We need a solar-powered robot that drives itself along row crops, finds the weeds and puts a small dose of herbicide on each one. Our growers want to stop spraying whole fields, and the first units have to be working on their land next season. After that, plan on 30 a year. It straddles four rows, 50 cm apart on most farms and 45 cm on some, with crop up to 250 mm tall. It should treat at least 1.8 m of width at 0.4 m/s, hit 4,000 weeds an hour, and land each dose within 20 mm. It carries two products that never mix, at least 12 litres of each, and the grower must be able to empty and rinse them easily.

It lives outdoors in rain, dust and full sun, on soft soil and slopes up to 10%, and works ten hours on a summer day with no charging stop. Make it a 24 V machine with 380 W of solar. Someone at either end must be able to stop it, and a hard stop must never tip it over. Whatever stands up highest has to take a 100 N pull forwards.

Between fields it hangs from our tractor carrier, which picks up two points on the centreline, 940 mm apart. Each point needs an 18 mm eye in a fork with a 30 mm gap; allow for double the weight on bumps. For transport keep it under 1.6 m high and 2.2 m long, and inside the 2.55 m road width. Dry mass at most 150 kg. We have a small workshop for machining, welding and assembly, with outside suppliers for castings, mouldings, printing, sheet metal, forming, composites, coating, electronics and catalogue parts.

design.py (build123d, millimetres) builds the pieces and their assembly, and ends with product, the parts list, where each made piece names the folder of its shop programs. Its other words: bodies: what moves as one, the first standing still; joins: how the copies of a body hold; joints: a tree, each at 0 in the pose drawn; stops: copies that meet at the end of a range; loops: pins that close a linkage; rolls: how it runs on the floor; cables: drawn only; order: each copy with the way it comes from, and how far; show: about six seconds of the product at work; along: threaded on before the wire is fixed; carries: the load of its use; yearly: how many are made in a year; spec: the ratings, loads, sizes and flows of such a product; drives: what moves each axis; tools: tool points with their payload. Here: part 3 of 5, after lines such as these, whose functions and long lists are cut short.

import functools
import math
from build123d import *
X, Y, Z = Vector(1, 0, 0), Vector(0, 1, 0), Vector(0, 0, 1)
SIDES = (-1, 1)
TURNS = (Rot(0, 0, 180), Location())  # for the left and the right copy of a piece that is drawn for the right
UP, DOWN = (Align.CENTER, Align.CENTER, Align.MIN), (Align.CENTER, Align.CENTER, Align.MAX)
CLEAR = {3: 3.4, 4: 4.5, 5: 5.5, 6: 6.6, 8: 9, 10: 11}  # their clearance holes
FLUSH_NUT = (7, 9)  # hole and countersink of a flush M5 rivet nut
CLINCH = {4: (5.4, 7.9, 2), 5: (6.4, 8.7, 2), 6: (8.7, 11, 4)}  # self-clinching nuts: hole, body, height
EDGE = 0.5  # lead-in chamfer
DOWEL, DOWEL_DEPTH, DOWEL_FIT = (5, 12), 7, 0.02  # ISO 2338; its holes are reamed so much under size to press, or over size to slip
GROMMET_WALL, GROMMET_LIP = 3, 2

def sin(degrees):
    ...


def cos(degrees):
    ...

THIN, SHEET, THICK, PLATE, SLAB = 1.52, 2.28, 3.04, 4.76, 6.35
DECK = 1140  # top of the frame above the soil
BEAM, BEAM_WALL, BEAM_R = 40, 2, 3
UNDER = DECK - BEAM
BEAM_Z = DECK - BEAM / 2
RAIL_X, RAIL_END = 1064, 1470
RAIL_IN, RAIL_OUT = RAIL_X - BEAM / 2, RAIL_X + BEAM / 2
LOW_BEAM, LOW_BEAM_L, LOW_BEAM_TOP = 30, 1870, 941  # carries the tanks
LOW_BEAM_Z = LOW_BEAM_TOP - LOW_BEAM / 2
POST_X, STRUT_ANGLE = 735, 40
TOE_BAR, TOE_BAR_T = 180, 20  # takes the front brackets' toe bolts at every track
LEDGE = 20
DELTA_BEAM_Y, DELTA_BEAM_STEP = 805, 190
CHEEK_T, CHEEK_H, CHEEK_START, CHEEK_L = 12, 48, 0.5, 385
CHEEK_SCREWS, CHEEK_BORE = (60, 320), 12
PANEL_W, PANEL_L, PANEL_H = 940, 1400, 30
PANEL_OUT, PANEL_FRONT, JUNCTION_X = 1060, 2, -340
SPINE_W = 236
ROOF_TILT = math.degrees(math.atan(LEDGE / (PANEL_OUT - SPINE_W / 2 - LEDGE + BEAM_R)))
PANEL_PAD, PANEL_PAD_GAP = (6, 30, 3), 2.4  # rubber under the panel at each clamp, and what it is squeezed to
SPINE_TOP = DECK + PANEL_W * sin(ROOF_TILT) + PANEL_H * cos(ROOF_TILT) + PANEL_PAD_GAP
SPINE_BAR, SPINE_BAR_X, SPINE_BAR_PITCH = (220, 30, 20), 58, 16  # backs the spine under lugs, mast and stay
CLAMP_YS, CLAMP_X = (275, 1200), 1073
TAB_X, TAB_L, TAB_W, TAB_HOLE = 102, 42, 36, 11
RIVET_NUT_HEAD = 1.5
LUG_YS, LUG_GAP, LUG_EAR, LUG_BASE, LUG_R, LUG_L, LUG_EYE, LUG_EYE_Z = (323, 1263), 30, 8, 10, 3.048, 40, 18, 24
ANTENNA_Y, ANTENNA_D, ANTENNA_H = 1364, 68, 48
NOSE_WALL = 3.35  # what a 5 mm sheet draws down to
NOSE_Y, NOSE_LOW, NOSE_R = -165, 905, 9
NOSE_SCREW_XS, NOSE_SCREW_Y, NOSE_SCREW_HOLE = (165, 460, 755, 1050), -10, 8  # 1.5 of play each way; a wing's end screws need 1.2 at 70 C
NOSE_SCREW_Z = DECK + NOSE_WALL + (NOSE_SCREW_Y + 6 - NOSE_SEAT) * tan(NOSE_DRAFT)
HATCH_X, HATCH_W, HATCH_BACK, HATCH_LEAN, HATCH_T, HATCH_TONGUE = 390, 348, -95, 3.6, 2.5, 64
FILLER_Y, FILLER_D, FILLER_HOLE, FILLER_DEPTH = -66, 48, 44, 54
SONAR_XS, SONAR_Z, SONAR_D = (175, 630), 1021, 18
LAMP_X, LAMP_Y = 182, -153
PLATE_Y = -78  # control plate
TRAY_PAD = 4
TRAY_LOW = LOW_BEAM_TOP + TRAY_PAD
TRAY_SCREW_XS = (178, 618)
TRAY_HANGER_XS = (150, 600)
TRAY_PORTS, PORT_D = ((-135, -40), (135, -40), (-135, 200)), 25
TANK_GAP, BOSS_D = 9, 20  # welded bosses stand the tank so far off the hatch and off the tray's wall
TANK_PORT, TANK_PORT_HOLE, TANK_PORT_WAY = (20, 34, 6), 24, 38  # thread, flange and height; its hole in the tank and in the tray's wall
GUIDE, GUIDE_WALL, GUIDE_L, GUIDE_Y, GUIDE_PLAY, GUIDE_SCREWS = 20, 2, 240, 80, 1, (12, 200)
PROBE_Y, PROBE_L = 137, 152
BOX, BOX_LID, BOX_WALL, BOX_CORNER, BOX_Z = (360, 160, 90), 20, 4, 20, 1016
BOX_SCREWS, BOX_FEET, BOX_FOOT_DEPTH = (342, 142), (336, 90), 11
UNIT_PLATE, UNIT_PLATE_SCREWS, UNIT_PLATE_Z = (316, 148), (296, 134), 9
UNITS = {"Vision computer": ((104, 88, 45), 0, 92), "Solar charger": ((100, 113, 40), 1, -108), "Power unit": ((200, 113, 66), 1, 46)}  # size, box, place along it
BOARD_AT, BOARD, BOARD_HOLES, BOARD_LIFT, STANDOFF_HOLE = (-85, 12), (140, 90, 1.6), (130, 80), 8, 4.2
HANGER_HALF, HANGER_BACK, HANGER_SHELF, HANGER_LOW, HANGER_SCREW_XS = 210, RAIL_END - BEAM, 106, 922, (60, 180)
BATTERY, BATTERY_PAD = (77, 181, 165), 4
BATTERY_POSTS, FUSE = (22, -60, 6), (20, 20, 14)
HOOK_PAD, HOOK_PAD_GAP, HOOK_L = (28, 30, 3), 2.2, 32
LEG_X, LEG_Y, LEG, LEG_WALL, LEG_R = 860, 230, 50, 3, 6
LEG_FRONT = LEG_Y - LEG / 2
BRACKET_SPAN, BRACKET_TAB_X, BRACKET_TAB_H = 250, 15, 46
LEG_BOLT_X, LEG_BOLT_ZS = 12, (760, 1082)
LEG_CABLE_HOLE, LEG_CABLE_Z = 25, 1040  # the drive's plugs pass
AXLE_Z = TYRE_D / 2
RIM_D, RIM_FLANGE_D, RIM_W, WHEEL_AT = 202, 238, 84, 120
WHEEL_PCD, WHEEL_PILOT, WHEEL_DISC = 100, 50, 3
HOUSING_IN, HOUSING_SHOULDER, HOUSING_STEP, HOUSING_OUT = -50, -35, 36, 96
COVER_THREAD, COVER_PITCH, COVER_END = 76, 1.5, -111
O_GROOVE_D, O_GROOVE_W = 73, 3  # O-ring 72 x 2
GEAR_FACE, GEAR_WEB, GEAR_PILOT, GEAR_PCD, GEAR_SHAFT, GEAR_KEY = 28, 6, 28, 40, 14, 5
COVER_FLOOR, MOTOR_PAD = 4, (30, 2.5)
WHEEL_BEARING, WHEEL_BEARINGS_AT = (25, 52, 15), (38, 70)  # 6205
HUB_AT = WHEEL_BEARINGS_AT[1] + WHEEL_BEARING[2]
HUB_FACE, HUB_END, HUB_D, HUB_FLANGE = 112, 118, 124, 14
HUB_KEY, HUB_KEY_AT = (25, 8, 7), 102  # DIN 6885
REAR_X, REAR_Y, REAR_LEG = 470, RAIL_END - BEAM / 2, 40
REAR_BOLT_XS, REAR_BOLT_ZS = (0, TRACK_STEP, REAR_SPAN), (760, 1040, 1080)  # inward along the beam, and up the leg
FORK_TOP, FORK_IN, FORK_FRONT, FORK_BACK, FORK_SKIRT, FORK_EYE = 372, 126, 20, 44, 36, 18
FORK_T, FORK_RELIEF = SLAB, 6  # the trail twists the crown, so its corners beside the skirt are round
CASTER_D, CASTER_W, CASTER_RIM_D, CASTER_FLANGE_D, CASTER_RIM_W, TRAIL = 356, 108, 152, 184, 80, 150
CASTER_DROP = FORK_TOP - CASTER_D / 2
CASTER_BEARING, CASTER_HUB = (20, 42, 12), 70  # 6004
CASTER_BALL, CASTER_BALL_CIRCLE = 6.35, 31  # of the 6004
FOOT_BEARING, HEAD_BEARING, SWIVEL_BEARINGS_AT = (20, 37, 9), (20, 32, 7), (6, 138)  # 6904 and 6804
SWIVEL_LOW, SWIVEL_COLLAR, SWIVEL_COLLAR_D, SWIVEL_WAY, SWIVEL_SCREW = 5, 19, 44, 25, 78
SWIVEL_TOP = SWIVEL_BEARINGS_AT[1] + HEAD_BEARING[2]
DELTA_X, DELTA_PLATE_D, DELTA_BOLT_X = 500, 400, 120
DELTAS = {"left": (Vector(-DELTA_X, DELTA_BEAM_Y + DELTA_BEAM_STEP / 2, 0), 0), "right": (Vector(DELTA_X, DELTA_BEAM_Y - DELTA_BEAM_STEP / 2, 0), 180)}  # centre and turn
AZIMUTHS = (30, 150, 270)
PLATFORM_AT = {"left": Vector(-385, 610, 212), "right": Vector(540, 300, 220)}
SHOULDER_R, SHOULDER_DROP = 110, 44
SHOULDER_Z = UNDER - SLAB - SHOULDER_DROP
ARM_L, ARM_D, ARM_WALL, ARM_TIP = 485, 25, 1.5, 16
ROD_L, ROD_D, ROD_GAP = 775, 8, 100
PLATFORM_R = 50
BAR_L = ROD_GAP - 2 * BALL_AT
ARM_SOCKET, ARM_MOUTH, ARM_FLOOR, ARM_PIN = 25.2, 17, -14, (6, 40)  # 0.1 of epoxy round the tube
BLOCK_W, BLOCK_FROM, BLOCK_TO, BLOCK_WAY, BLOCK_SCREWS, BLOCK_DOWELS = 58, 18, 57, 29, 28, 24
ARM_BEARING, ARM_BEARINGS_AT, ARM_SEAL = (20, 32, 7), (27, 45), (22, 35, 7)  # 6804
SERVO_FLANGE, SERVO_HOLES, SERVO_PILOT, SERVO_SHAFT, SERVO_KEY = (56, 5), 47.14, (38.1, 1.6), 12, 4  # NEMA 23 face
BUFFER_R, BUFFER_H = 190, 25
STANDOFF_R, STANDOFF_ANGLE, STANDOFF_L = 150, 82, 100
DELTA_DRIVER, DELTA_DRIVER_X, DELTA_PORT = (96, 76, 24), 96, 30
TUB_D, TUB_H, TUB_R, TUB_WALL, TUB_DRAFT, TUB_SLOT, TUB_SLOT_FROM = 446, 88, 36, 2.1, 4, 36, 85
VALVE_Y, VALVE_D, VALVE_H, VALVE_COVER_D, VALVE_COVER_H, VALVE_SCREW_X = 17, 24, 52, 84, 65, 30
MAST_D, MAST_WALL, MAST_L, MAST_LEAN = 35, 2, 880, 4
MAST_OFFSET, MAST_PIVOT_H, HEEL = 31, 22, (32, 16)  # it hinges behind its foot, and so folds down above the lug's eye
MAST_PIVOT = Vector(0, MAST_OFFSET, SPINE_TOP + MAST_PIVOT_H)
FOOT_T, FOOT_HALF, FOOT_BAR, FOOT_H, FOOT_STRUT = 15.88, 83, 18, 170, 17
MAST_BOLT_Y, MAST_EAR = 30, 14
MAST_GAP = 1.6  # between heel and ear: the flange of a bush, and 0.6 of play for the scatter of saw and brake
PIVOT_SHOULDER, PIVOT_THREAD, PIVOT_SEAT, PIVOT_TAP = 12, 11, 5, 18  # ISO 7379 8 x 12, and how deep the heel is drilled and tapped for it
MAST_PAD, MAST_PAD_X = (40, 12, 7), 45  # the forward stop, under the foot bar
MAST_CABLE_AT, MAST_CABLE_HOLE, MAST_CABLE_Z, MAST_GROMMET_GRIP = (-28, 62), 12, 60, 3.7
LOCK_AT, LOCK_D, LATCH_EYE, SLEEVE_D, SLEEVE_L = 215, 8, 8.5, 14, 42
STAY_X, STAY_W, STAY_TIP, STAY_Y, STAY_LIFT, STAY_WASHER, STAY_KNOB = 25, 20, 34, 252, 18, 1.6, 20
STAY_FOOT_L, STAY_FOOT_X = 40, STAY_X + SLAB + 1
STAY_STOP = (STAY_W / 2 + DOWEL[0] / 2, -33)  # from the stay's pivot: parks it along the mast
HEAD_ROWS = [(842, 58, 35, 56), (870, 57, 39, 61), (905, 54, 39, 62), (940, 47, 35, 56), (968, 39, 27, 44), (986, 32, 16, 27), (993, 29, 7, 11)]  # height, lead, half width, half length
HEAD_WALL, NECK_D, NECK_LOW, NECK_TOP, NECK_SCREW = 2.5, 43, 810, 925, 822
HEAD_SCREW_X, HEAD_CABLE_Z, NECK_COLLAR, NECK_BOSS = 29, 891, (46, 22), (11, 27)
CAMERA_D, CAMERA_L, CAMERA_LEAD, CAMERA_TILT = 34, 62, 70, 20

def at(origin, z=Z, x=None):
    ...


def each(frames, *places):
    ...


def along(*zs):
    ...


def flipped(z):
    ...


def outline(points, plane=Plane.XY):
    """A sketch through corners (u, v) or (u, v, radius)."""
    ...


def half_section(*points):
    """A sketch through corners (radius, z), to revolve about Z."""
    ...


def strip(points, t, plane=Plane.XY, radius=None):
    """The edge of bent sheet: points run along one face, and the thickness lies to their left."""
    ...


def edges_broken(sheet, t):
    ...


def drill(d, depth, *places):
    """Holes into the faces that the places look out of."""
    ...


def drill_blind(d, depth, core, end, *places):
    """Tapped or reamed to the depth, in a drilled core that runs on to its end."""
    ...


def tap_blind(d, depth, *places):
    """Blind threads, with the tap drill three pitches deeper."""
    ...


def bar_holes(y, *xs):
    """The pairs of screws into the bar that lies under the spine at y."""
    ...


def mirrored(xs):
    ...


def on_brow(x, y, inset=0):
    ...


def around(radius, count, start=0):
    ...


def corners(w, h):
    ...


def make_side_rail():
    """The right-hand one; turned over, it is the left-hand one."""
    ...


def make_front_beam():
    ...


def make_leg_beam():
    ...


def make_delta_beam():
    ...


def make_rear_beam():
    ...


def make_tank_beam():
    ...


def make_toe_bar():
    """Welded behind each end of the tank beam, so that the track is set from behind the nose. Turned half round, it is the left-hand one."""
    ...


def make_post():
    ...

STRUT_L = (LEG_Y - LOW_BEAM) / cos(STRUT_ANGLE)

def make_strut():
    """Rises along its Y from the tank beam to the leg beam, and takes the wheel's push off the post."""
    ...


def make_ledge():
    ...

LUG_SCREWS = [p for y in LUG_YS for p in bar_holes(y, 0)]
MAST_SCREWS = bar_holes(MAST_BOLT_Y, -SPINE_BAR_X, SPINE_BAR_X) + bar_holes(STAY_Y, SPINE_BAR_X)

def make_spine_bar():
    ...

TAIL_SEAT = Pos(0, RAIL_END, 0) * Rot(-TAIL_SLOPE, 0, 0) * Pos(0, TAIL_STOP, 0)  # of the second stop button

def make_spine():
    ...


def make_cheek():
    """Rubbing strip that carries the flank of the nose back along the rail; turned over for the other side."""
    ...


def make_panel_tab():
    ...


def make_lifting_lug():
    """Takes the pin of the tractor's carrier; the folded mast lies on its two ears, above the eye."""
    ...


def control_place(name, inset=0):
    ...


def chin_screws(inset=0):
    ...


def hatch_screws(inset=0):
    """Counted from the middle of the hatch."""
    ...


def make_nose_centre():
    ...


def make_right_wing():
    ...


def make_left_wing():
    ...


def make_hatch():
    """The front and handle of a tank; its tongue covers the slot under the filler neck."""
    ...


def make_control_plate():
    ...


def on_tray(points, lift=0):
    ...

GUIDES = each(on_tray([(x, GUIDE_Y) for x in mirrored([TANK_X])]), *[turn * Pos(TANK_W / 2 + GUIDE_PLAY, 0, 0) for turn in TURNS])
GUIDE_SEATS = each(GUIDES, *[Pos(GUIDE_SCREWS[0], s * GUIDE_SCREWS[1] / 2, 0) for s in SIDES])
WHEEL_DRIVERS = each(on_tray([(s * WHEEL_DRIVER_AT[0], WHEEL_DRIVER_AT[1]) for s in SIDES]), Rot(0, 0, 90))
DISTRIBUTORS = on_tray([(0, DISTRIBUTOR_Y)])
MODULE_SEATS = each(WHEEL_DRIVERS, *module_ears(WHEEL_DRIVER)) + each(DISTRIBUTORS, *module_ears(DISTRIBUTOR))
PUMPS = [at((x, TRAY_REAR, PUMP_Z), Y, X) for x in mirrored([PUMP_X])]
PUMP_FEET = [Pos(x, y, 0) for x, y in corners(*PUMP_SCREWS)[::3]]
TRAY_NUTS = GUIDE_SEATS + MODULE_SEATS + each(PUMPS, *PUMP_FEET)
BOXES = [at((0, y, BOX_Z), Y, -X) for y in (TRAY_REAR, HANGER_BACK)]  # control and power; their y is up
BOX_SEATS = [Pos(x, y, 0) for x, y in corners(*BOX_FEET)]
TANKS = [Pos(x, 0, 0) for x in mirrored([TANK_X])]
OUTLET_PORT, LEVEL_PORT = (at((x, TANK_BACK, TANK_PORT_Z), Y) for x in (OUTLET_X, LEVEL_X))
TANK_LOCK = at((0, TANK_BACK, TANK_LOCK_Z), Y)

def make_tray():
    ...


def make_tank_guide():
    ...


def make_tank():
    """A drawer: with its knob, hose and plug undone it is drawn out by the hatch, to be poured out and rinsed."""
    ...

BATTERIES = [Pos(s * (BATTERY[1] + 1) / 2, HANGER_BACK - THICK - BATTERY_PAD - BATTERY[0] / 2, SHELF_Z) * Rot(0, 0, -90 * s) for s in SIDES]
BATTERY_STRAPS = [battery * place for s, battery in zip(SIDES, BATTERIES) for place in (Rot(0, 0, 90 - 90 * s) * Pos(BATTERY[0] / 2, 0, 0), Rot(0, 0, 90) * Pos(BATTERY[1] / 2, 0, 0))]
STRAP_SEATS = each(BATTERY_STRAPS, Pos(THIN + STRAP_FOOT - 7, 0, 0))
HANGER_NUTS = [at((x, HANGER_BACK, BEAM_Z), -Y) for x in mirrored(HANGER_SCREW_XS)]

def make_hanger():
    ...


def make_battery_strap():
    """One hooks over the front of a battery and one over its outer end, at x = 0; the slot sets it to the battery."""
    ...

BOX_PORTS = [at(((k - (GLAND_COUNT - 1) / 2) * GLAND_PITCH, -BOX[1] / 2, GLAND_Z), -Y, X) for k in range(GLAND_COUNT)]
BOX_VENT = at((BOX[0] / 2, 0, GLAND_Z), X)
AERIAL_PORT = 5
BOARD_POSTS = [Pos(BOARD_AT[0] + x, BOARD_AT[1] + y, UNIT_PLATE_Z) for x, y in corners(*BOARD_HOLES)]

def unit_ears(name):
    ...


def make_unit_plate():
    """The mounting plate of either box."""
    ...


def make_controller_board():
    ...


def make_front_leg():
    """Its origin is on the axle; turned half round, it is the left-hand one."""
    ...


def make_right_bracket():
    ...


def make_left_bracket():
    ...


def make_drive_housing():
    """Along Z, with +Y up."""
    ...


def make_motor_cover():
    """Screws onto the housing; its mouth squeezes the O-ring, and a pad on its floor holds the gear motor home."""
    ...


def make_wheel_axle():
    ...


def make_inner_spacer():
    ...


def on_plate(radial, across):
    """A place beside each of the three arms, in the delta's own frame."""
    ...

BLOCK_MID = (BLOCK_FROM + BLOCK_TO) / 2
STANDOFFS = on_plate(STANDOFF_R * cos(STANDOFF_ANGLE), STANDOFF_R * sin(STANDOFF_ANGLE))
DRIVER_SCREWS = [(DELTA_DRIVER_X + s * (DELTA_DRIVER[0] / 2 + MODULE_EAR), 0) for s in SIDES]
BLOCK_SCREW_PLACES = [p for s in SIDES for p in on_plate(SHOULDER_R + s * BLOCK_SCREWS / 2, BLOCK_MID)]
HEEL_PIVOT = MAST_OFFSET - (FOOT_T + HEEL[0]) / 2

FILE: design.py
def make_mast_heel():
    """Welded behind the foot bar; its ends take the pivot screws."""
    with BuildPart() as heel:
        Box(2 * FOOT_HALF, *HEEL)
        ends = [at((s * FOOT_HALF, HEEL_PIVOT, 0), X * s) for s in SIDES]
        tap_blind(6, PIVOT_TAP, *ends)
        drill_blind(8, PIVOT_SEAT, 8, PIVOT_SEAT, *ends)
    return heel.part


def make_mast_bracket():
    """Its base reaches forward under the foot bar, and carries the pads that the mast leans on."""
    half, tab, front, back = FOOT_HALF + MAST_GAP + PLATE, SPINE_BAR_X + 12, -MAST_PAD[1], MAST_BOLT_Y + 21
    with BuildPart() as bracket:
        extrude(strip([(-half, MAST_PIVOT_H + MAST_EAR), (-half, 0), (half, 0), (half, MAST_PIVOT_H + MAST_EAR)], PLATE, Plane.XZ.offset(-MAST_OFFSET)), amount=MAST_EAR, both=True)
        fillet(bracket.edges().filter_by(Axis.X).group_by(Axis.Z)[-1], MAST_EAR - 1)
        extrude(outline([(-tab, front, 5), (tab, front, 5), (tab, back, 5), (-tab, back, 5)]), amount=PLATE, dir=Z)
        drill(10, 2 * half, at((half, MAST_OFFSET, MAST_PIVOT_H), X))
        drill(CLEAR[6], PLATE, *[at((x, y, PLATE)) for x, y in bar_holes(MAST_BOLT_Y, -SPINE_BAR_X, SPINE_BAR_X)])
    return bracket.part


def make_lock_sleeve():
    with BuildPart() as sleeve:
        revolve(half_section((LOCK_D / 2 + 0.1, -SLEEVE_L), (SLEEVE_D / 2 - 0.55, -SLEEVE_L), (SLEEVE_D / 2 - 0.05, EDGE - SLEEVE_L), (SLEEVE_D / 2 - 0.05, 0), (LOCK_D / 2 + 0.6, 0), (LOCK_D / 2 + 0.1, -EDGE)), Axis.Z)
    return sleeve.part


MAST = Pos(MAST_PIVOT) * Rot(MAST_LEAN, 0, 0) * Pos(0, -MAST_OFFSET, 0)
STAY_PIVOT = (MAST * Pos(STAY_X, 0, LOCK_AT)).position
LOCK_POINT = Vector(STAY_X, STAY_Y, SPINE_TOP + STAY_LIFT)
STAY_L = (LOCK_POINT - STAY_PIVOT).length


def make_latch_tab():
    """Welded on round the sleeve. When the mast is folded its eye comes beside the stay's foot, and the same pin locks it there."""
    eye = (MAST_OFFSET + MAST_PIVOT_H - STAY_LIFT, STAY_Y - MAST_OFFSET - LOCK_AT)
    with BuildPart() as tab:
        extrude(outline([(-13, 13, 8), (eye[0] + 10, eye[1] + 12, 8), (eye[0] + 10, eye[1] - 12, 8), (STAY_STOP[0] + 5, STAY_STOP[1] - 8, 5), (STAY_STOP[0] - 7, STAY_STOP[1] - 8, 5), (-13, -8, 8)]), amount=PLATE, dir=Z)
        for d, (x, y) in ((SLEEVE_D, (0, 0)), (LATCH_EYE, eye), (DOWEL[0] - DOWEL_FIT, STAY_STOP)):
            drill(d, PLATE, at((x, y, PLATE)))
    return tab.part


def stay_sheet():
    """Its origin is the eye for the lock pin; it hinges on the mast, and folds up along it."""
    with BuildPart() as stay:
        with BuildSketch():
            with Locations(((STAY_L + STAY_TIP) / 2, 0)):
                SlotCenterToCenter(STAY_L + STAY_TIP, STAY_W)
            with Locations((0, 0), (STAY_L, 0)):
                Circle(LOCK_D / 2 + 0.1, mode=Mode.SUBTRACT)
        extrude(amount=SLAB)
        drill(5, SLAB, at((STAY_L + STAY_TIP, 0, SLAB)))  # M5
    return stay.part


def make_stay():
    return edges_broken(stay_sheet(), SLAB)


def make_ball_knob():
    with BuildPart() as knob:
        with Locations((0, 0, 0.4 * STAY_KNOB)):
            Sphere(STAY_KNOB / 2)
        split(bisect_by=Plane.XY, keep=Keep.TOP)
        Cylinder(2.5, 6, align=DOWN)
    return knob.part


def make_stay_foot():
    top, hole = STAY_LIFT + 12, SPINE_BAR_X - STAY_FOOT_X
    with BuildPart() as foot:
        extrude(strip([(0, top), (0, 0), (hole + 10, 0)], PLATE, Plane.XZ), amount=STAY_FOOT_L / 2, both=True)
        fillet(foot.edges().filter_by(Axis.X).group_by(Axis.Z)[-1], 8)
        drill(LOCK_D + 0.2, PLATE, at((PLATE, 0, STAY_LIFT), X))
        drill(CLEAR[6], PLATE, *[at((x, y, PLATE)) for x, y in bar_holes(0, hole)])
    return foot.part


def head_body(rows):
    with BuildPart() as body:
        for z, lead, wide, long in rows:
            with BuildSketch(Plane.XY.offset(z)):
                with Locations((0, -lead)):
                    Ellipse(long, wide, rotation=-90)
        loft()
    return body.part


HEAD_LOW, HEAD_LEAD = HEAD_ROWS[0][:2]


def make_camera_hood():
    room = [(z - (1 if k == 0 else HEAD_WALL * (k > 3)), lead, wide - HEAD_WALL, long - HEAD_WALL) for k, (z, lead, wide, long) in enumerate(HEAD_ROWS[:-1])]
    with BuildPart() as hood:
        add(head_body(HEAD_ROWS))
        add(head_body(room), mode=Mode.SUBTRACT)
        revolve(half_section((0, NECK_LOW), (NECK_D / 2, NECK_LOW), (NECK_D / 2, NECK_TOP + 15, NECK_D / 2 - 1), (0, NECK_TOP + 15)), Axis.Z)
        with Locations((0, 0, NECK_LOW)):
            Cylinder(NECK_COLLAR[0] / 2, NECK_COLLAR[1], align=UP)
        with Locations(*[at((0, 0, z), Y) for z in (NECK_SCREW, NECK_TOP - 3)]):
            Cylinder(NECK_BOSS[0] / 2, NECK_BOSS[1], align=UP)
        with Locations(*[(s * HEAD_SCREW_X, -HEAD_LEAD, HEAD_LOW) for s in SIDES]):
            Cylinder(5.5, 14, align=UP)
        mouth = at((0, 0, NECK_LOW), -Z)
        drill(MAST_D + 0.3, MAST_L - NECK_LOW, mouth)
        drill(MAST_D - 5, NECK_TOP - NECK_LOW, mouth)
        drill(18, 14, at((0, -NECK_D / 2 - 1, HEAD_CABLE_Z), -Y))  # camera cable
        drill(4, NECK_BOSS[1], at((0, NECK_BOSS[1], NECK_SCREW), Y))
        drill(7.5, NECK_BOSS[1] - NECK_COLLAR[0] / 2, at((0, NECK_BOSS[1], NECK_SCREW), Y))
        drill(2.8, 12, *[at((s * HEAD_SCREW_X, -HEAD_LEAD, HEAD_LOW), -Z) for s in SIDES])
    return hood.part


CAMERA_PLACE = Pos(0, -CAMERA_LEAD, HEAD_LOW + 7) * Rot(-CAMERA_TILT, 0, 0)  # the front of its lens


def make_camera_carrier():
    """Closes the hood from below, and aims the camera ahead of the nose."""
    with BuildPart() as carrier:
        with Locations(CAMERA_PLACE * Pos(0, 0, -20)):
            Cylinder(CAMERA_D / 2 + 2.5, 45, align=UP)
        split(bisect_by=Plane.XY.offset(HEAD_LOW - 1), keep=Keep.TOP)
        with BuildSketch(Plane.XY.offset(HEAD_LOW)):
            with Locations((0, -HEAD_LEAD)):
                Ellipse(HEAD_ROWS[0][2], HEAD_ROWS[0][3])
            Circle(NECK_COLLAR[0] / 2 + 0.5, mode=Mode.SUBTRACT)
        extrude(amount=-4)
        drill(CAMERA_D + 0.3, 30, CAMERA_PLACE * Pos(0, 0, 30))
        drill(CAMERA_D - 4, 30, CAMERA_PLACE)
        drill(4, 4, *[at((s * HEAD_SCREW_X, -HEAD_LEAD, HEAD_LOW)) for s in SIDES])
    return carrier.part


def make_camera():
    with BuildPart() as camera:
        revolve(half_section((0, 2), (13, 2), (13, 0), (CAMERA_D / 2, 0), (CAMERA_D / 2, CAMERA_L, 3), (0, CAMERA_L)), Axis.Z)
    return camera.part


def make_lock_pin():
    with BuildPart() as pin:
        revolve(half_section((0, -28.5), (3, -28.5), (LOCK_D / 2, -26), (LOCK_D / 2, 0), (6, 0), (6, 2.5), (4, 2.5), (4, 11.5), (0, 11.5)), Axis.Z)
        with Locations((0, 0, 20)):
            Torus(11.6, 0.9, rotation=(90, 0, 0))
    return pin.part


# ---------------------------------------------------------------- standard parts

HEADS = {"ISO4762": {3: (5.5, 3), 4: (7, 4), 5: (8.5, 5), 6: (10, 6), 8: (13, 8)}, "ISO7380-2": {5: (11.8, 2.75)}, "ISO7380": {3: (5.7, 1.65), 4: (7.6, 2.2), 5: (9.5, 2.75), 6: (10.5, 3.3), 8: (14, 4.4)}}
KEYS = {3: 2.5, 4: 3, 5: 4, 6: 5, 8: 6}
FLATS = {4: 7, 5: 8, 6: 10, 8: 13, 10: 16}
BEARING_CORNER = 0.3
CIRCLIP_20 = (19, 1.2, 4, 2.6, 2, 4, 3.6)  # DIN 471 20 x 1.2


def hexagon(flats, z=0):
    with BuildSketch(Plane.XY.offset(z)) as sketch:
        RegularPolygon(flats / 2, 6, major_radius=False)
    return sketch.sketch


def make_screw(name):
    """A screw by its standard name; it bears on z = 0 and points down."""
    kind, size = name.split()
    d, length = map(float, size.lstrip("M").split("x"))
    shank = [(0, -length), (d / 2 - 0.12 * d, -length), (d / 2, 0.12 * d - length)]
    with BuildPart() as screw:
        if kind == "TAPPING":
            revolve(half_section((0, -length), (0.5, -length), (d / 2, 0.8 * d - length), (d / 2, 0), (0.95 * d, 0), (0.95 * d, 0.48 * d), (0.63 * d, 0.83 * d), (0, 0.83 * d)), Axis.Z)
            extrude(hexagon(0.6 * d, 0.83 * d), amount=-0.5 * d, mode=Mode.SUBTRACT)
        elif kind == "ISO4017":
            revolve(half_section(*shank, (d / 2, 0), (0, 0)), Axis.Z)
            extrude(hexagon(FLATS[d]), amount=0.64 * d)
        else:
            wide, high = HEADS[kind][d] if kind in HEADS else (2.24 * d, 0)
            head = {"ISO4762": [(d / 2, 0), (wide / 2, 0), (wide / 2, 0.9 * high), (0.45 * wide, high)], "ISO10642": [(d / 2, -0.62 * d), (wide / 2, 0)],
                    "ISO7380": [(d / 2, 0), (wide / 2, 0), (wide / 2, 0.15 * high), (0.39 * wide, 0.6 * high), (0.24 * wide, high)],
                    "ISO7380-2": [(d / 2, 0), (wide / 2, 0), (wide / 2, 0.35 * high), (0.38 * wide, 0.35 * high), (0.2 * wide, high)]}[kind]
            revolve(half_section(*shank, *head, (0, high)), Axis.Z)
            extrude(hexagon(KEYS[d] * (1 if kind == "ISO4762" else 0.75), high), amount=-0.4 * d, mode=Mode.SUBTRACT)
    return screw.part


def make_nut(d, flats, high, collar=0):
    with BuildPart() as nut:
        extrude(hexagon(flats), amount=high)
        if collar:
            Cylinder(0.46 * flats, high + collar, align=UP)
        drill(d, high + collar, at((0, 0, high + collar)))
    return nut.part


def make_ring(inside, outside, high):
    with BuildPart() as ring:
        revolve(half_section((inside / 2, 0), (outside / 2, 0), (outside / 2, high), (inside / 2, high)), Axis.Z)
    return ring.part


def make_inner_ring(bore, outside, wide):
    r, land, c = bore / 2, bore / 2 + 0.16 * (outside - bore), BEARING_CORNER
    with BuildPart() as ring:
        revolve(half_section((r, c), (r + c, 0), (land, 0), (land, wide), (r + c, wide), (r, wide - c)), Axis.Z)
    return ring.part


def make_outer_ring(bore, outside, wide):
    """With the balls and their seals."""
    race, land, r, c = bore / 2 + 0.16 * (outside - bore) + 0.03, outside / 2 - 0.16 * (outside - bore), outside / 2, BEARING_CORNER
    with BuildPart() as ring:
        revolve(half_section((race, 0.3), (land, 0.3), (land, 0), (r - c, 0), (r, c), (r, wide - c), (r - c, wide), (land, wide), (land, wide - 0.3), (race, wide - 0.3)), Axis.Z)
    return ring.part


def make_caster_inner_ring():
    """With the deep groove by which the balls hold the wheel along its axle."""
    with BuildPart() as ring:
        add(make_inner_ring(*CASTER_BEARING))
        with Locations((0, 0, CASTER_BEARING[2] / 2)):
            Torus(CASTER_BALL_CIRCLE / 2, CASTER_BALL / 2 + 0.03, mode=Mode.SUBTRACT)
    return ring.part


def make_caster_outer_ring():
    with BuildPart() as ring:
        add(make_outer_ring(*CASTER_BEARING))
        with Locations((0, 0, CASTER_BEARING[2] / 2)):
            Torus(CASTER_BALL_CIRCLE / 2, CASTER_BALL / 2)
    return ring.part


def make_seal(shaft, outside, wide):
    """DIN 3760 A; the air side is z = 0."""
    r, big = shaft / 2, outside / 2
    with BuildPart() as seal:
        revolve(half_section((r + 1, 0), (big, 0), (big, wide), (big - 2.5, wide), (big - 2.5, 1.5), (r + 2, 1.5), (r + 2, wide - 1), (r + 0.8, wide - 1), (r, wide - 2.2)), Axis.Z)
    return seal.part


def make_shaft_circlip(groove, thick, lug, width, hole, ear, gap):
    """DIN 471, sprung into its groove."""
    inner, across = groove / 2, (gap + ear) / 2
    with BuildPart() as clip:
        with BuildSketch() as flat:
            with Locations((0, 0.2 * width)):
                Circle(inner + 0.8 * width)
            with Locations(*[(s * across, -0.6 * inner) for s in SIDES]):
                Rectangle(ear, inner + lug, align=(Align.CENTER, Align.MAX))
            Circle(inner + lug, mode=Mode.INTERSECT)
            Circle(inner, mode=Mode.SUBTRACT)
            Rectangle(gap, inner + 2 * lug, align=(Align.CENTER, Align.MAX), mode=Mode.SUBTRACT)
            fillet(flat.vertices(), 0.15 * width)
            with Locations(*[(s * across, -math.sqrt((inner + lug - hole) ** 2 - across**2)) for s in SIDES]):
                Circle(hole / 2, mode=Mode.SUBTRACT)
        extrude(amount=thick)
    return clip.part


def make_bore_circlip(groove, thick, lug, width, hole, gap):
    """DIN 472, sprung into its groove."""
    outer, across = groove / 2, gap / 2 + hole
    reach = outer - lug + hole
    turn = math.degrees(math.asin(across / reach))
    with BuildPart() as clip:
        with BuildSketch() as flat:
            Circle(outer + width)
            with Locations((0, -0.2 * width)):
                Circle(outer - 0.8 * width, mode=Mode.SUBTRACT)
            with Locations(Rot(0, 0, turn) * Pos(-gap / 4, -outer)):
                Rectangle(2 * hole + gap / 2, 2 * lug)
            mirror(about=Plane.YZ)
            Circle(outer, mode=Mode.INTERSECT)
            Rectangle(gap, 2 * outer, align=(Align.CENTER, Align.MAX), mode=Mode.SUBTRACT)
            fillet(flat.vertices(), 0.2 * width)
            with Locations(*[(s * across, -reach * cos(turn)) for s in SIDES]):
                Circle(hole / 2, mode=Mode.SUBTRACT)
        extrude(amount=thick)
    return clip.part


def make_clinch_nut(d):
    hole, body, high = CLINCH[d]
    with BuildPart() as nut:
        revolve(half_section((d / 2, high), (body / 2, high), (body / 2, 0), (hole / 2, 0), (hole / 2, -0.9), (d / 2, -0.9)), Axis.Z)
    return nut.part


def make_o_ring():
    with BuildPart() as ring:
        with BuildSketch(Plane.XZ):
            with Locations((O_GROOVE_D / 2 + 0.8, 0)):
                Circle(1)
        revolve(axis=Axis.Z)
    return ring.part


def make_dowel(d, length):
    c = 0.1 * d
    with BuildPart() as dowel:
        revolve(half_section((0, 0), (d / 2 - c, 0), (d / 2, c), (d / 2, length - c), (d / 2 - c, length), (0, length)), Axis.Z)
    return dowel.part


def make_key(length, wide, high):
    with BuildPart() as key:
        with BuildSketch():
            SlotOverall(length, wide)
        extrude(amount=high)
    return key.part


def make_rivet_nut():
    with BuildPart() as nut:
        revolve(half_section((3.6, RIVET_NUT_HEAD), (6.5, RIVET_NUT_HEAD), (6.5, 0), (4.48, 0), (4.48, -11), (3, -11), (3, -4.5), (3.6, -4.5)), Axis.Z)
    return nut.part


def make_flush_nut():
    hole, head = FLUSH_NUT
    with BuildPart() as nut:
        revolve(half_section((2.9, 0), (head / 2 - 0.02, 0), (hole / 2 - 0.02, (hole - head) / 2), (hole / 2 - 0.02, -11), (2.5, -11), (2.5, -4.5), (2.9, -4.5)), Axis.Z)
    return nut.part


def make_grommet(hole, sheet):
    r, bore, lip = hole / 2, hole / 2 - GROMMET_WALL, GROMMET_LIP
    with BuildPart() as grommet:
        revolve(half_section((bore, lip), (r + 2.5, lip), (r + 2.5, 0), (r, 0), (r, -sheet), (r + 1, -sheet), (r - 0.5, -sheet - lip), (bore, -sheet - lip)), Axis.Z)
    return grommet.part


def make_bush():
    with BuildPart() as bush:
        revolve(half_section((4.03, 1), (7.5, 1), (7.5, 0), (5.02, 0), (5.02, -4.5), (4.03, -4.5)), Axis.Z)
    return bush.part


def make_shoulder_screw():
    step, tip = -PIVOT_SHOULDER, -PIVOT_SHOULDER - PIVOT_THREAD
    with BuildPart() as screw:
        revolve(half_section((0, tip), (3, tip), (3, step), (3.99, step), (3.99, 0), (6.5, 0), (6.5, 5.5), (0, 5.5)), Axis.Z)
        extrude(hexagon(4, 5.5), amount=-3.3, mode=Mode.SUBTRACT)
    return screw.part


# ---------------------------------------------------------------- where the copies stand

SIDE_NAMES = ("left", "right")


def delta_leg(name, azimuth, platform):
    """One of a delta's three chains, with its platform at that point: the frame of its shoulder, the arm's angle below the level, the elbow and the wrist."""
    centre, turn = DELTAS[name]
    out = Vector(cos(azimuth + turn), sin(azimuth + turn), 0)
    shoulder, wrist = centre + out * SHOULDER_R + Z * SHOULDER_Z, platform + out * PLATFORM_R
    gap = wrist - shoulder
    reach = (gap.dot(gap) + ARM_L**2 - ROD_L**2) / (2 * ARM_L)
    angle = math.degrees(math.atan2(-gap.Z, gap.dot(out)) - math.acos(reach / math.hypot(gap.Z, gap.dot(out))))
    return at(shoulder, Z.cross(out), out), angle, shoulder + (out * cos(angle) - Z * sin(angle)) * ARM_L, wrist


def axis_of(place):
    return place.z_axis.direction


def point_in(place, *point):
    return (place * Pos(*point)).position


CHAINS = [delta_leg(name, azimuth, PLATFORM_AT[name]) for name in DELTAS for azimuth in AZIMUTHS]
SHOULDERS = [chain[0] for chain in CHAINS]
ARMS = [shoulder * Rot(0, 0, angle) for shoulder, angle, _, _ in CHAINS]
ELBOW_BARS = [at(elbow, axis_of(shoulder)) for shoulder, _, elbow, _ in CHAINS]
WRIST_BARS = [at(wrist, axis_of(shoulder)) for shoulder, _, _, wrist in CHAINS]
BAR_ENDS = (flipped(-BAR_L / 2), Pos(0, 0, BAR_L / 2))


def rod_end(start, end, out):
    """The frame of a socket at the ball start: x along its rod, z away from the stud."""
    way = (end - start).normalized()
    return at(start + out * (ROD_GAP / 2), out - way * out.dot(way), way)


ROD_TOPS = [rod_end(elbow, wrist, axis_of(shoulder) * s) for shoulder, _, elbow, wrist in CHAINS for s in SIDES]
ROD_FEET = [rod_end(wrist, elbow, axis_of(shoulder) * s) for shoulder, _, elbow, wrist in CHAINS for s in SIDES]
BASES = [Pos(centre + Z * UNDER) * Rot(0, 0, turn) for centre, turn in DELTAS.values()]
PLATFORMS = [Pos(PLATFORM_AT[name]) * Rot(0, 0, DELTAS[name][1]) for name in DELTAS]
DRIVES = [at((s * LEG_X, LEG_Y, AXLE_Z), X * s, Y * s) for s in SIDES]
FRONT_LEGS = [Pos(s * LEG_X, LEG_Y, AXLE_Z) * turn for s, turn in zip(SIDES, TURNS)]
SWIVELS = [Pos(s * REAR_X, REAR_Y, FORK_TOP) for s in SIDES]
CASTERS = each(SWIVELS, at((0, TRAIL, -CASTER_DROP), X))
SLOPES = [Pos(0, 0, DECK + PANEL_PAD_GAP) * turn * Pos(PANEL_OUT, 0, 0) * Rot(0, ROOF_TILT, 0) for turn in TURNS]
PANELS = [Pos(0, PANEL_FRONT + PANEL_L / 2, 0) * slope * Pos(-PANEL_W / 2, 0, 0) for slope in SLOPES]
CLAMPS = [Pos(s * CLAMP_X, y, DECK) * turn for s, turn in zip(SIDES, TURNS) for y in CLAMP_YS]
TABS = [Pos(s * TAB_X, y, SPINE_TOP) * turn for s, turn in zip(SIDES, TURNS) for y in CLAMP_YS]
CHEEK_NUTS = [at((s * RAIL_OUT, y, BEAM_Z), X * s) for s in SIDES for y in CHEEK_SCREWS]
NOSE_NUTS = [Pos(x, NOSE_SCREW_Y, DECK) for x in mirrored(NOSE_SCREW_XS)]
TRAY_SEATS = [Pos(x, LOW_BEAM / 2, LOW_BEAM_TOP) for x in mirrored(TRAY_SCREW_XS)]
TRAY_HANGERS = [Pos(x, LEG_Y, 0) * flipped(UNDER) for x in mirrored(TRAY_HANGER_XS)]
# Clips for hoses and leads: the copy that each is stuck on, and its place
CLIPS = [(f"Delta beam-{k + 1}", Pos(x, DELTA_BEAM_Y + (k - 1) * DELTA_BEAM_STEP, DECK)) for k, xs in enumerate(((-DELTA_X, 0, DELTA_X), (-DELTA_X,), (0,))) for x in xs]
MAST_EARS = [at(MAST_PIVOT + X * s * (FOOT_HALF + MAST_GAP), X * s) for s in SIDES]

LATCH_TAB = MAST * at((MAST_D / 2, 0, LOCK_AT), X, Y)
STAY = at(LOCK_POINT, X, STAY_PIVOT - LOCK_POINT)
STAY_EYE = at(STAY_PIVOT, X)
FILLERS = each(TANKS, on_brow(0, FILLER_Y))
STOPS = [control_place("stop", -THIN), Pos(0, 0, SPINE_TOP) * TAIL_SEAT]
BOARD_PLACE = BOXES[0] * Pos(*BOARD_AT, UNIT_PLATE_Z + BOARD_LIFT)
UNIT_EARS = [BOXES[box] * ear for name, (_, box, _) in UNITS.items() for ear in unit_ears(name)]
# Through bolts of the brackets, at the front face that their heads bear on
BEAM_BOLTS = [at((x, LEG_FRONT, BEAM_Z), -Y) for x in mirrored((LEG_X, LEG_X - BRACKET_SPAN))]
LEG_BOLTS = [at((x, LEG_FRONT, z), -Y) for x in mirrored([LEG_X - LEG_BOLT_X]) for z in LEG_BOLT_ZS]
REAR_FACE = REAR_Y - REAR_LEG / 2 - THICK
REAR_LEG_BOLTS = [at((x, REAR_FACE, z), -Y) for x in mirrored([REAR_X]) for z in REAR_BOLT_ZS]
REAR_BEAM_BOLTS = [at((x, REAR_FACE, BEAM_Z), -Y) for x in mirrored([REAR_X - x for x in REAR_BOLT_XS])]
# Two hoses and two valve leads run under the first arm of each delta and down its first rod: y, z and diameter of each
HOSED = (0, 3)
ARM_LINES = [(15.2, -3.1, 6), (15.2, 3.1, 6), (20, -1.6, 3), (20, 1.6, 3)]
ROD_LINES = [(-6.3, -3.1, 6), (-6.3, 3.1, 6), (-11.1, -1.6, 3), (-11.1, 1.6, 3)]
ARM_TIES, ROD_TIES = (120, 400), (110, 370, 640)


def on_bases(points, z, down=False):
    return each(BASES, *[Pos(x, y, 0) * (flipped(z) if down else Pos(0, 0, z)) for x, y in points])


PLACES = {
    # frame and roof
    "Side rail": [Pos(-RAIL_X, 0, BEAM_Z) * Rot(0, 180, 0), Pos(RAIL_X, 0, BEAM_Z)],
    "Front beam": [Pos(0, 0, BEAM_Z)],
    "Leg beam": [Pos(0, LEG_Y, BEAM_Z)],
    "Delta beam": [Pos(0, DELTA_BEAM_Y + k * DELTA_BEAM_STEP, BEAM_Z) for k in (-1, 0, 1)],
    "Rear beam": [Pos(0, REAR_Y, BEAM_Z)],
    "Tank beam": [Pos(0, LOW_BEAM / 2, LOW_BEAM_Z)],
    "Post": [Pos(s * POST_X, LOW_BEAM / 2, LOW_BEAM_TOP) for s in SIDES],
    "Strut": [Pos(s * POST_X, LOW_BEAM, UNDER - STRUT_L * sin(STRUT_ANGLE)) * Rot(STRUT_ANGLE, 0, 0) for s in SIDES],
    "Toe bar": [Pos(s * (LEG_X - BRACKET_TAB_X), LOW_BEAM + TOE_BAR_T / 2, LOW_BEAM_Z) * turn for s, turn in zip(SIDES, TURNS)],
    "Ledge": [Pos(s * (SPINE_W + LEDGE) / 2, (RAIL_END + PANEL_FRONT) / 2, DECK + LEDGE / 2) for s in SIDES],
    "Spine": along(SPINE_TOP),
    "Spine bar": [Pos(0, y, SPINE_TOP - THICK - SPINE_BAR[2] / 2) for y in (MAST_BOLT_Y, STAY_Y, *LUG_YS)],
    "Tube plug": [at((s * RAIL_X, RAIL_END, BEAM_Z), Y, X) for s in SIDES],
    "Cheek": [Pos(-RAIL_OUT, 0, BEAM_Z) * Rot(0, 180, 0), Pos(RAIL_OUT, 0, BEAM_Z)],
    "Cheek screw": each(CHEEK_NUTS, *along(CHEEK_T / 2)),
    "Flush nut": CHEEK_NUTS + NOSE_NUTS + TRAY_SEATS + TRAY_HANGERS + HANGER_NUTS,
    "Cable clip": [place for _, place in CLIPS],
    "Rivet nut": CLAMPS,
    "End clamp": each(CLAMPS, *along(RIVET_NUT_HEAD)),
    "Clamp screw": each(CLAMPS, *along(RIVET_NUT_HEAD + 3)),
    "Panel frame": PANELS,
    "Panel laminate": PANELS,
    "Panel tab": TABS,
    "Panel pad": [Pos(0, y, 0) * slope * Pos(-x, 0, 0) * flipped(0) for slope in SLOPES for x in (3, PANEL_W - 12) for y in CLAMP_YS],
    "Spine screw": each(TABS, *along(THICK)),
    "Spine nut": each(TABS, flipped(-THICK)),
    "Lifting lug": [Pos(0, y, SPINE_TOP) for y in LUG_YS],
    "Lug screw": [Pos(x, y, SPINE_TOP + LUG_BASE) for x, y in LUG_SCREWS],
    "Antenna": [Pos(0, ANTENNA_Y, SPINE_TOP)],
    "Antenna nut": [Pos(0, ANTENNA_Y, SPINE_TOP) * flipped(-THICK)],
    # nose
    **{name: [Location()] for name in ("Nose centre", "Left wing", "Right wing")},
    "Nose screw": each(NOSE_NUTS, *along(NOSE_SCREW_Z - DECK)),
    "Chin screw": chin_screws(),
    "Chin nut": each(chin_screws(NOSE_WALL + SHEET), flipped(0)),
    "Control plate": [on_brow(0, PLATE_Y)],
    **{name: STOPS for name in ("Stop body", "Stop head", "Stop contacts")},
    "Stop nut": [stop * flipped(-panel) for stop, panel in zip(STOPS, (THIN + NOSE_WALL, THICK))],
    "Key switch": [control_place("key", -THIN)],
    "Key switch nut": [control_place("key", NOSE_WALL) * flipped(0)],
    "Push button": [control_place(name, -THIN) for name in ("start", "reset")],
    "Button nut": [control_place(name, NOSE_WALL) * flipped(0) for name in ("start", "reset")],
    "Sonar": [at((x, NOSE_Y, SONAR_Z), -Y) for x in mirrored(SONAR_XS)],
    "Sonar nut": [at((x, NOSE_Y + NOSE_WALL, SONAR_Z), Y) for x in mirrored(SONAR_XS)],
    "Lamp": [on_brow(x, LAMP_Y) for x in mirrored([LAMP_X])],
    # tanks
    "Tank": TANKS,
    "Hatch": TANKS,
    "Hatch screw": each(TANKS, *hatch_screws(-HATCH_T)),
    "Tank boss": each(TANKS, *hatch_screws(TANK_GAP), TANK_LOCK),
    "Tank knob": each(TANKS, TANK_LOCK * Pos(0, 0, TANK_GAP + SHEET)),
    "Tank port": each(TANKS, OUTLET_PORT, LEVEL_PORT),
    "Strainer": each(TANKS, OUTLET_PORT * Pos(0, 0, TANK_PORT[2])),
    "Level switch": each(TANKS, LEVEL_PORT * Pos(0, 0, TANK_PORT[2])),
    "Filler neck": FILLERS,
    "Tank cap": FILLERS,
    # boxes and batteries
    **{name: BOXES for name in ("Box", "Box lid", "Box gasket", "Unit plate")},
    "Box screw": [box * seat * flipped(-wall) for box, wall in zip(BOXES, (SHEET, THICK)) for seat in BOX_SEATS],
    "Lid screw": each(BOXES, *[Pos(x, y, BOX[2]) for x, y in corners(*BOX_SCREWS)]),
    "Plate screw": each(BOXES, *[Pos(x, y, UNIT_PLATE_Z + SHEET) for x, y in corners(*UNIT_PLATE_SCREWS)]),
    "Gland": [box * port for n, box in enumerate(BOXES) for k, port in enumerate(BOX_PORTS) if n or k != AERIAL_PORT],
    "Aerial": [BOXES[0] * BOX_PORTS[AERIAL_PORT]],
    "Box vent": each(BOXES, BOX_VENT),
    **{name: [BOXES[box] * Pos(x, 0, UNIT_PLATE_Z + SHEET)] for name, (_, box, x) in UNITS.items()},
    "Unit nut": each(UNIT_EARS, flipped(-SHEET)),
    "Unit screw": each(UNIT_EARS, *along(2)),
    "Board standoff": each(BOXES[:1], *BOARD_POSTS),
    "Controller board": [BOARD_PLACE],
    "Board screw": each(each(BOXES[:1], *BOARD_POSTS), *along(BOARD_LIFT + BOARD[2])),
    "Hanger": [Location()],
    "Hanger screw": each(HANGER_NUTS, *along(THICK)),
    "Battery": BATTERIES,
    **{name: each(BATTERIES, Pos(s * BATTERY_POSTS[0], BATTERY_POSTS[1], BATTERY[2] + BATTERY_POSTS[2])) for name, s in (("Battery terminal", -1), ("Battery fuse", 1))},
    "Battery pad": [at((battery.position.X, HANGER_BACK - THICK, BOX_Z), Y) for battery in BATTERIES],
    "Battery strap": BATTERY_STRAPS,
    "Hook pad": each(BATTERY_STRAPS, Pos(HOOK_PAD[0] / 2 - HOOK_L, 0, 0) * flipped(BATTERY[2] + HOOK_PAD_GAP)),
    "Strap screw": each(STRAP_SEATS, *along(THIN)),
    "Strap nut": each(STRAP_SEATS, flipped(-THICK)),
    # bay
    "Tray": [Location()],
    "Tray screw": each(TRAY_SEATS, *along(TRAY_PAD + SHEET)) + each(TRAY_HANGERS, *along(SHEET)),
    "Tray nut": each(TRAY_NUTS, flipped(-SHEET)),
    "Tray pad": TRAY_SEATS,
    "Tray grommet": on_tray(TRAY_PORTS),
    "Tank guide": GUIDES,
    "Guide screw": each(GUIDE_SEATS, *along(GUIDE_WALL)),
    "Pump": PUMPS,
    "Pump screw": each(each(PUMPS, *PUMP_FEET), *along(3)),
    "Wheel driver": WHEEL_DRIVERS,
    "Distributor": DISTRIBUTORS,
    "Module screw": each(MODULE_SEATS, *along(2)) + on_bases(DRIVER_SCREWS, 2),
    "Probe": [Pos(0, PROBE_Y, TRAY_LOW)],
    "Probe nut": on_tray([(0, PROBE_Y)]),
    # front legs
    "Front leg": FRONT_LEGS,
    "Leg grommet": each(FRONT_LEGS, at((-LEG / 2, 0, LEG_CABLE_Z - AXLE_Z), -X)),
    "Leg sleeve": each(FRONT_LEGS, *[at((-LEG_BOLT_X, -LEG / 2, z - AXLE_Z), Y) for z in LEG_BOLT_ZS]),
    "Beam sleeve": each(BEAM_BOLTS, flipped(0)),
    "Rear sleeve": each(REAR_LEG_BOLTS, flipped(-THICK)),
    "Rear beam sleeve": each(REAR_BEAM_BOLTS, flipped(-THICK)),
    "Left bracket": [Pos(-LEG_X, LEG_Y, 0)],
    "Right bracket": [Pos(LEG_X, LEG_Y, 0)],
    "Front bolt": LEG_BOLTS + BEAM_BOLTS,
    "Toe bolt": [at((x, LOW_BEAM + TOE_BAR_T + THICK, LOW_BEAM_Z), Y) for x in mirrored([LEG_X - BRACKET_TAB_X])],
    "Rear bolt": REAR_LEG_BOLTS + REAR_BEAM_BOLTS,
    "Bracket nut": each(LEG_BOLTS + BEAM_BOLTS, flipped(-LEG - THICK)) + each(REAR_LEG_BOLTS + REAR_BEAM_BOLTS, flipped(-REAR_LEG - 2 * THICK)),
    **{name: DRIVES for name in ("Drive housing", "Motor cover", "Wheel axle", "Wheel hub")},
    **{name: each(DRIVES, *along(GEAR_FACE)) for name in ("Wheel gearbox", "Wheel output", "Wheel motor", "Wheel brake", "Wheel encoder")},
    "Gearbox screw": each(DRIVES, *[Pos(x, y, GEAR_FACE) for x, y in around(GEAR_PCD / 2, 4, 45)]),
    "Motor pad": each(DRIVES, flipped(COVER_END + COVER_FLOOR)),
    **{name: each(DRIVES, *along(*WHEEL_BEARINGS_AT)) for name in ("Wheel bearing inner", "Wheel bearing outer")},
    **{name: each(DRIVES, *along(WHEEL_BEARINGS_AT[0] + WHEEL_BEARING[2])) for name in ("Inner spacer", "Outer spacer")},
    "Housing circlip": each(DRIVES, *along(HUB_AT)),
    "Wheel seal": each(DRIVES, flipped(HOUSING_OUT - 1)),
    "O-ring": each(DRIVES, *along(HOUSING_SHOULDER - O_GROOVE_W / 2)),
    "Hub key": each(DRIVES, at((WHEEL_BEARING[0] / 2 - 4, 0, HUB_KEY_AT), X, Z)),
    "Hub washer": each(DRIVES, *along(HUB_END)),
    "Hub screw": each(DRIVES, *along(HUB_END + 3)),
    "Drive rim": each(DRIVES, *along(WHEEL_AT)),
    "Drive tyre": [at((s * (LEG_X + WHEEL_AT), LEG_Y, AXLE_Z), X, Y) for s in SIDES],
    "Wheel bolt": each(DRIVES, *[Pos(x, y, HUB_FACE + WHEEL_DISC) for x, y in around(WHEEL_PCD / 2, 4, 45)]),
    # casters
    **{name: SWIVELS for name in ("Rear leg", "Swivel housing", "Kingpin", "Fork")},
    **{name: [Pos(s * REAR_X, REAR_Y, 0) * turn for s, turn in zip(SIDES, TURNS)] for name in ("Rear bracket", "Rear gusset")},
    "Swivel screw": each(SWIVELS, *[at((0, s * REAR_LEG / 2, SWIVEL_SCREW), Y * s) for s in SIDES]),
    **{f"{name} bearing {ring}": each(SWIVELS, *along(z)) for name, z in zip(("Foot", "Swivel"), SWIVEL_BEARINGS_AT) for ring in ("inner", "outer")},
    "Kingpin circlip": each(SWIVELS, *along(SWIVEL_TOP + 0.05)),
    "Kingpin spacer": each(SWIVELS, *along(SWIVEL_BEARINGS_AT[0] + FOOT_BEARING[2])),
    **{name: CASTERS for name in ("Caster axle", "Caster rim", "Caster tyre")},
    **{name: each(CASTERS, flipped(CASTER_BEARING[2] - CASTER_HUB / 2), *along(CASTER_HUB / 2 - CASTER_BEARING[2])) for name in ("Caster bearing inner", "Caster bearing outer")},
    "Caster spacer": each(CASTERS, flipped(-CASTER_HUB / 2), *along(CASTER_HUB / 2)),
    "Axle screw": each(CASTERS, flipped(-FORK_IN / 2 - FORK_T), *along(FORK_IN / 2 + FORK_T)),
    # deltas
    "Delta plate": BASES,
    "Delta screw": on_bases(corners(2 * DELTA_BOLT_X, DELTA_BEAM_STEP), BEAM_WALL),
    "Delta driver": on_bases([(DELTA_DRIVER_X, 0)], 0),
    "Delta grommet": BASES,
    "Block screw": on_bases(BLOCK_SCREW_PLACES, 0),
    "Buffer": on_bases(on_plate(BUFFER_R, 0), -SLAB, down=True),
    "Cover standoff": on_bases(STANDOFFS, -SLAB, down=True),
    "Delta cover": each(BASES, *along(-SLAB - STANDOFF_L - TUB_WALL)),
    "Cover screw": on_bases(STANDOFFS, -SLAB - STANDOFF_L - TUB_WALL, down=True),
    "Shoulder block": SHOULDERS,
    "Block dowel": each(SHOULDERS, *[at((0, DOWEL_DEPTH - SHOULDER_DROP, BLOCK_MID + s * BLOCK_DOWELS / 2), -Y) for s in SIDES]),
    **{name: each(SHOULDERS, *along(*ARM_BEARINGS_AT)) for name in ("Arm bearing inner", "Arm bearing outer")},
    "Arm spacer": each(SHOULDERS, *along(ARM_BEARINGS_AT[0] + ARM_BEARING[2])),
    "Block ring": each(SHOULDERS, *along(ARM_BEARINGS_AT[1] + ARM_BEARING[2])),
    "Arm seal": each(SHOULDERS, *along(BLOCK_FROM)),
    **{name: each(SHOULDERS, flipped(BLOCK_TO)) for name in ("Servo gearbox", "Servo motor", "Servo brake", "Servo encoder")},
    "Servo screw": each(SHOULDERS, *[Pos(x, y, BLOCK_TO + SERVO_FLANGE[1]) for x, y in corners(SERVO_HOLES, SERVO_HOLES)]),
    "Servo output": each(ARMS, flipped(BLOCK_TO)),
    "Arm hub": ARMS,
    "Upper arm": ARMS,
    "Arm pin": each(ARMS, at((0, -ARM_PIN[1] / 2, 0), Y)),
    "Arm circlip": each(ARMS, *along(ARM_BEARINGS_AT[1] + ARM_BEARING[2])),
    "Arm plug": each(ARMS, at((ARM_L + ARM_TIP, 0, 0), X)),
    "Arm tie": [ARMS[k] * Pos(x, 0, 0) for k in HOSED for x in ARM_TIES],
    "Rod tie": [ROD_TOPS[2 * k] * Pos(x, 0, 0) for k in HOSED for x in ROD_TIES],
    "Cross bar": ELBOW_BARS + WRIST_BARS,
    "Ball stud": each(ELBOW_BARS + WRIST_BARS, *BAR_ENDS),
    "Ball socket": ROD_TOPS + ROD_FEET,
    "Rod": ROD_TOPS,
    "Platform": PLATFORMS,
    "Spray valve": each(PLATFORMS, *[Pos(0, s * VALVE_Y, PLATE / 2) for s in SIDES]),
    "Valve nut": each(PLATFORMS, *[Pos(0, s * VALVE_Y, 0) * flipped(-PLATE / 2) for s in SIDES]),
    "Valve cover": each(PLATFORMS, *along(PLATE / 2)),
    "Valve cover screw": each(PLATFORMS, *[Pos(s * VALVE_SCREW_X, 0, PLATE / 2 + VALVE_COVER_H) for s in SIDES]),
    # mast
    "Mast bracket": along(SPINE_TOP),
    "Mast bolt": [Pos(x, y, SPINE_TOP + PLATE) for x, y in MAST_SCREWS],
    "Mast pad": [Pos(s * MAST_PAD_X, 0, SPINE_TOP + PLATE) for s in SIDES],
    "Mast bush": each(MAST_EARS, flipped(0)),
    "Mast pivot": each(MAST_EARS, *along(PIVOT_SHOULDER - PIVOT_SEAT - MAST_GAP)),
    "Mast grommet": [Pos(*MAST_CABLE_AT, SPINE_TOP), MAST * at((-MAST_D / 2, 0, MAST_CABLE_Z), -X)],
    **{name: [MAST] for name in ("Mast", "Camera hood", "Camera carrier")},
    "Mast foot": [MAST * Rot(90, 0, 0)],
    "Mast heel": [MAST * Pos(0, MAST_OFFSET - HEEL_PIVOT, 0)],
    "Lock sleeve": each([STAY_EYE], *along(-STAY_WASHER)),
    "Latch tab": [LATCH_TAB],
    "Stay stop": [LATCH_TAB * Pos(*STAY_STOP, 0)],
    "Lock pin": [at((STAY_FOOT_X + PLATE, LOCK_POINT.Y, LOCK_POINT.Z), X, Y)],
    "Stay": [STAY],
    "Stay knob": [STAY * Pos(STAY_L + STAY_TIP, 0, SLAB)],
    "Stay foot": [Pos(STAY_FOOT_X, STAY_Y, SPINE_TOP)],
    "Stay washer": each([STAY_EYE], *along(-STAY_WASHER, SLAB)),
    "Stay screw": each([STAY_EYE], *along(SLAB + STAY_WASHER)),
    "Stay nut": [STAY_EYE * flipped(-STAY_WASHER - SLEEVE_L)],
    "Camera": [MAST * CAMERA_PLACE],
    "Head screw": [MAST * Pos(s * HEAD_SCREW_X, -HEAD_LEAD, 0) * flipped(HEAD_LOW - 4) for s in SIDES] + [MAST * at((0, NECK_COLLAR[0] / 2, NECK_SCREW), Y)],
}


def copies(name, piece):
    return [place * piece for place in PLACES[name]]


if __name__ == "__main__":
    assembly = Compound(children=[
        *copies("Side rail", make_side_rail()),  # Side rail
        *copies("Front beam", make_front_beam()),  # Front beam
        *copies("Leg beam", make_leg_beam()),  # Leg beam
        *copies("Delta beam", make_delta_beam()),  # Delta beam
        *copies("Rear beam", make_rear_beam()),  # Rear beam
        *copies("Tank beam", make_tank_beam()),  # Tank beam
        *copies("Post", make_post()),  # Post
        *copies("Strut", make_strut()),  # Strut
        *copies("Toe bar", make_toe_bar()),  # Toe bar
        *copies("Ledge", make_ledge()),  # Ledge
        *copies("Spine", make_spine()),  # Spine
        *copies("Spine bar", make_spine_bar()),  # Spine bar
        *copies("Cheek", make_cheek()),  # Cheek
        *copies("Panel tab", make_panel_tab()),  # Panel tab
        *copies("Lifting lug", make_lifting_lug()),  # Lifting lug
        *copies("Nose centre", make_nose_centre()),  # Nose centre
        *copies("Left wing", make_left_wing()),  # Left wing
        *copies("Right wing", make_right_wing()),  # Right wing
        *copies("Hatch", make_hatch()),  # Hatch
        *copies("Control plate", make_control_plate()),  # Control plate
        *copies("Tray", make_tray()),  # Tray
        *copies("Tank", make_tank()),  # Tank
        *copies("Tank guide", make_tank_guide()),  # Tank guide
        *copies("Hanger", make_hanger()),  # Hanger
        *copies("Unit plate", make_unit_plate()),  # Unit plate
        *copies("Battery strap", make_battery_strap()),  # Battery strap
        *copies("Controller board", make_controller_board()),  # Controller board
        *copies("Front leg", make_front_leg()),  # Front leg
        *copies("Left bracket", make_left_bracket()),  # Left bracket
        *copies("Right bracket", make_right_bracket()),  # Right bracket
        *copies("Drive housing", make_drive_housing()),  # Drive housing
        *copies("Motor cover", make_motor_cover()),  # Motor cover
        *copies("Wheel axle", make_wheel_axle()),  # Wheel axle
        *copies("Inner spacer", make_inner_spacer()),  # Inner spacer
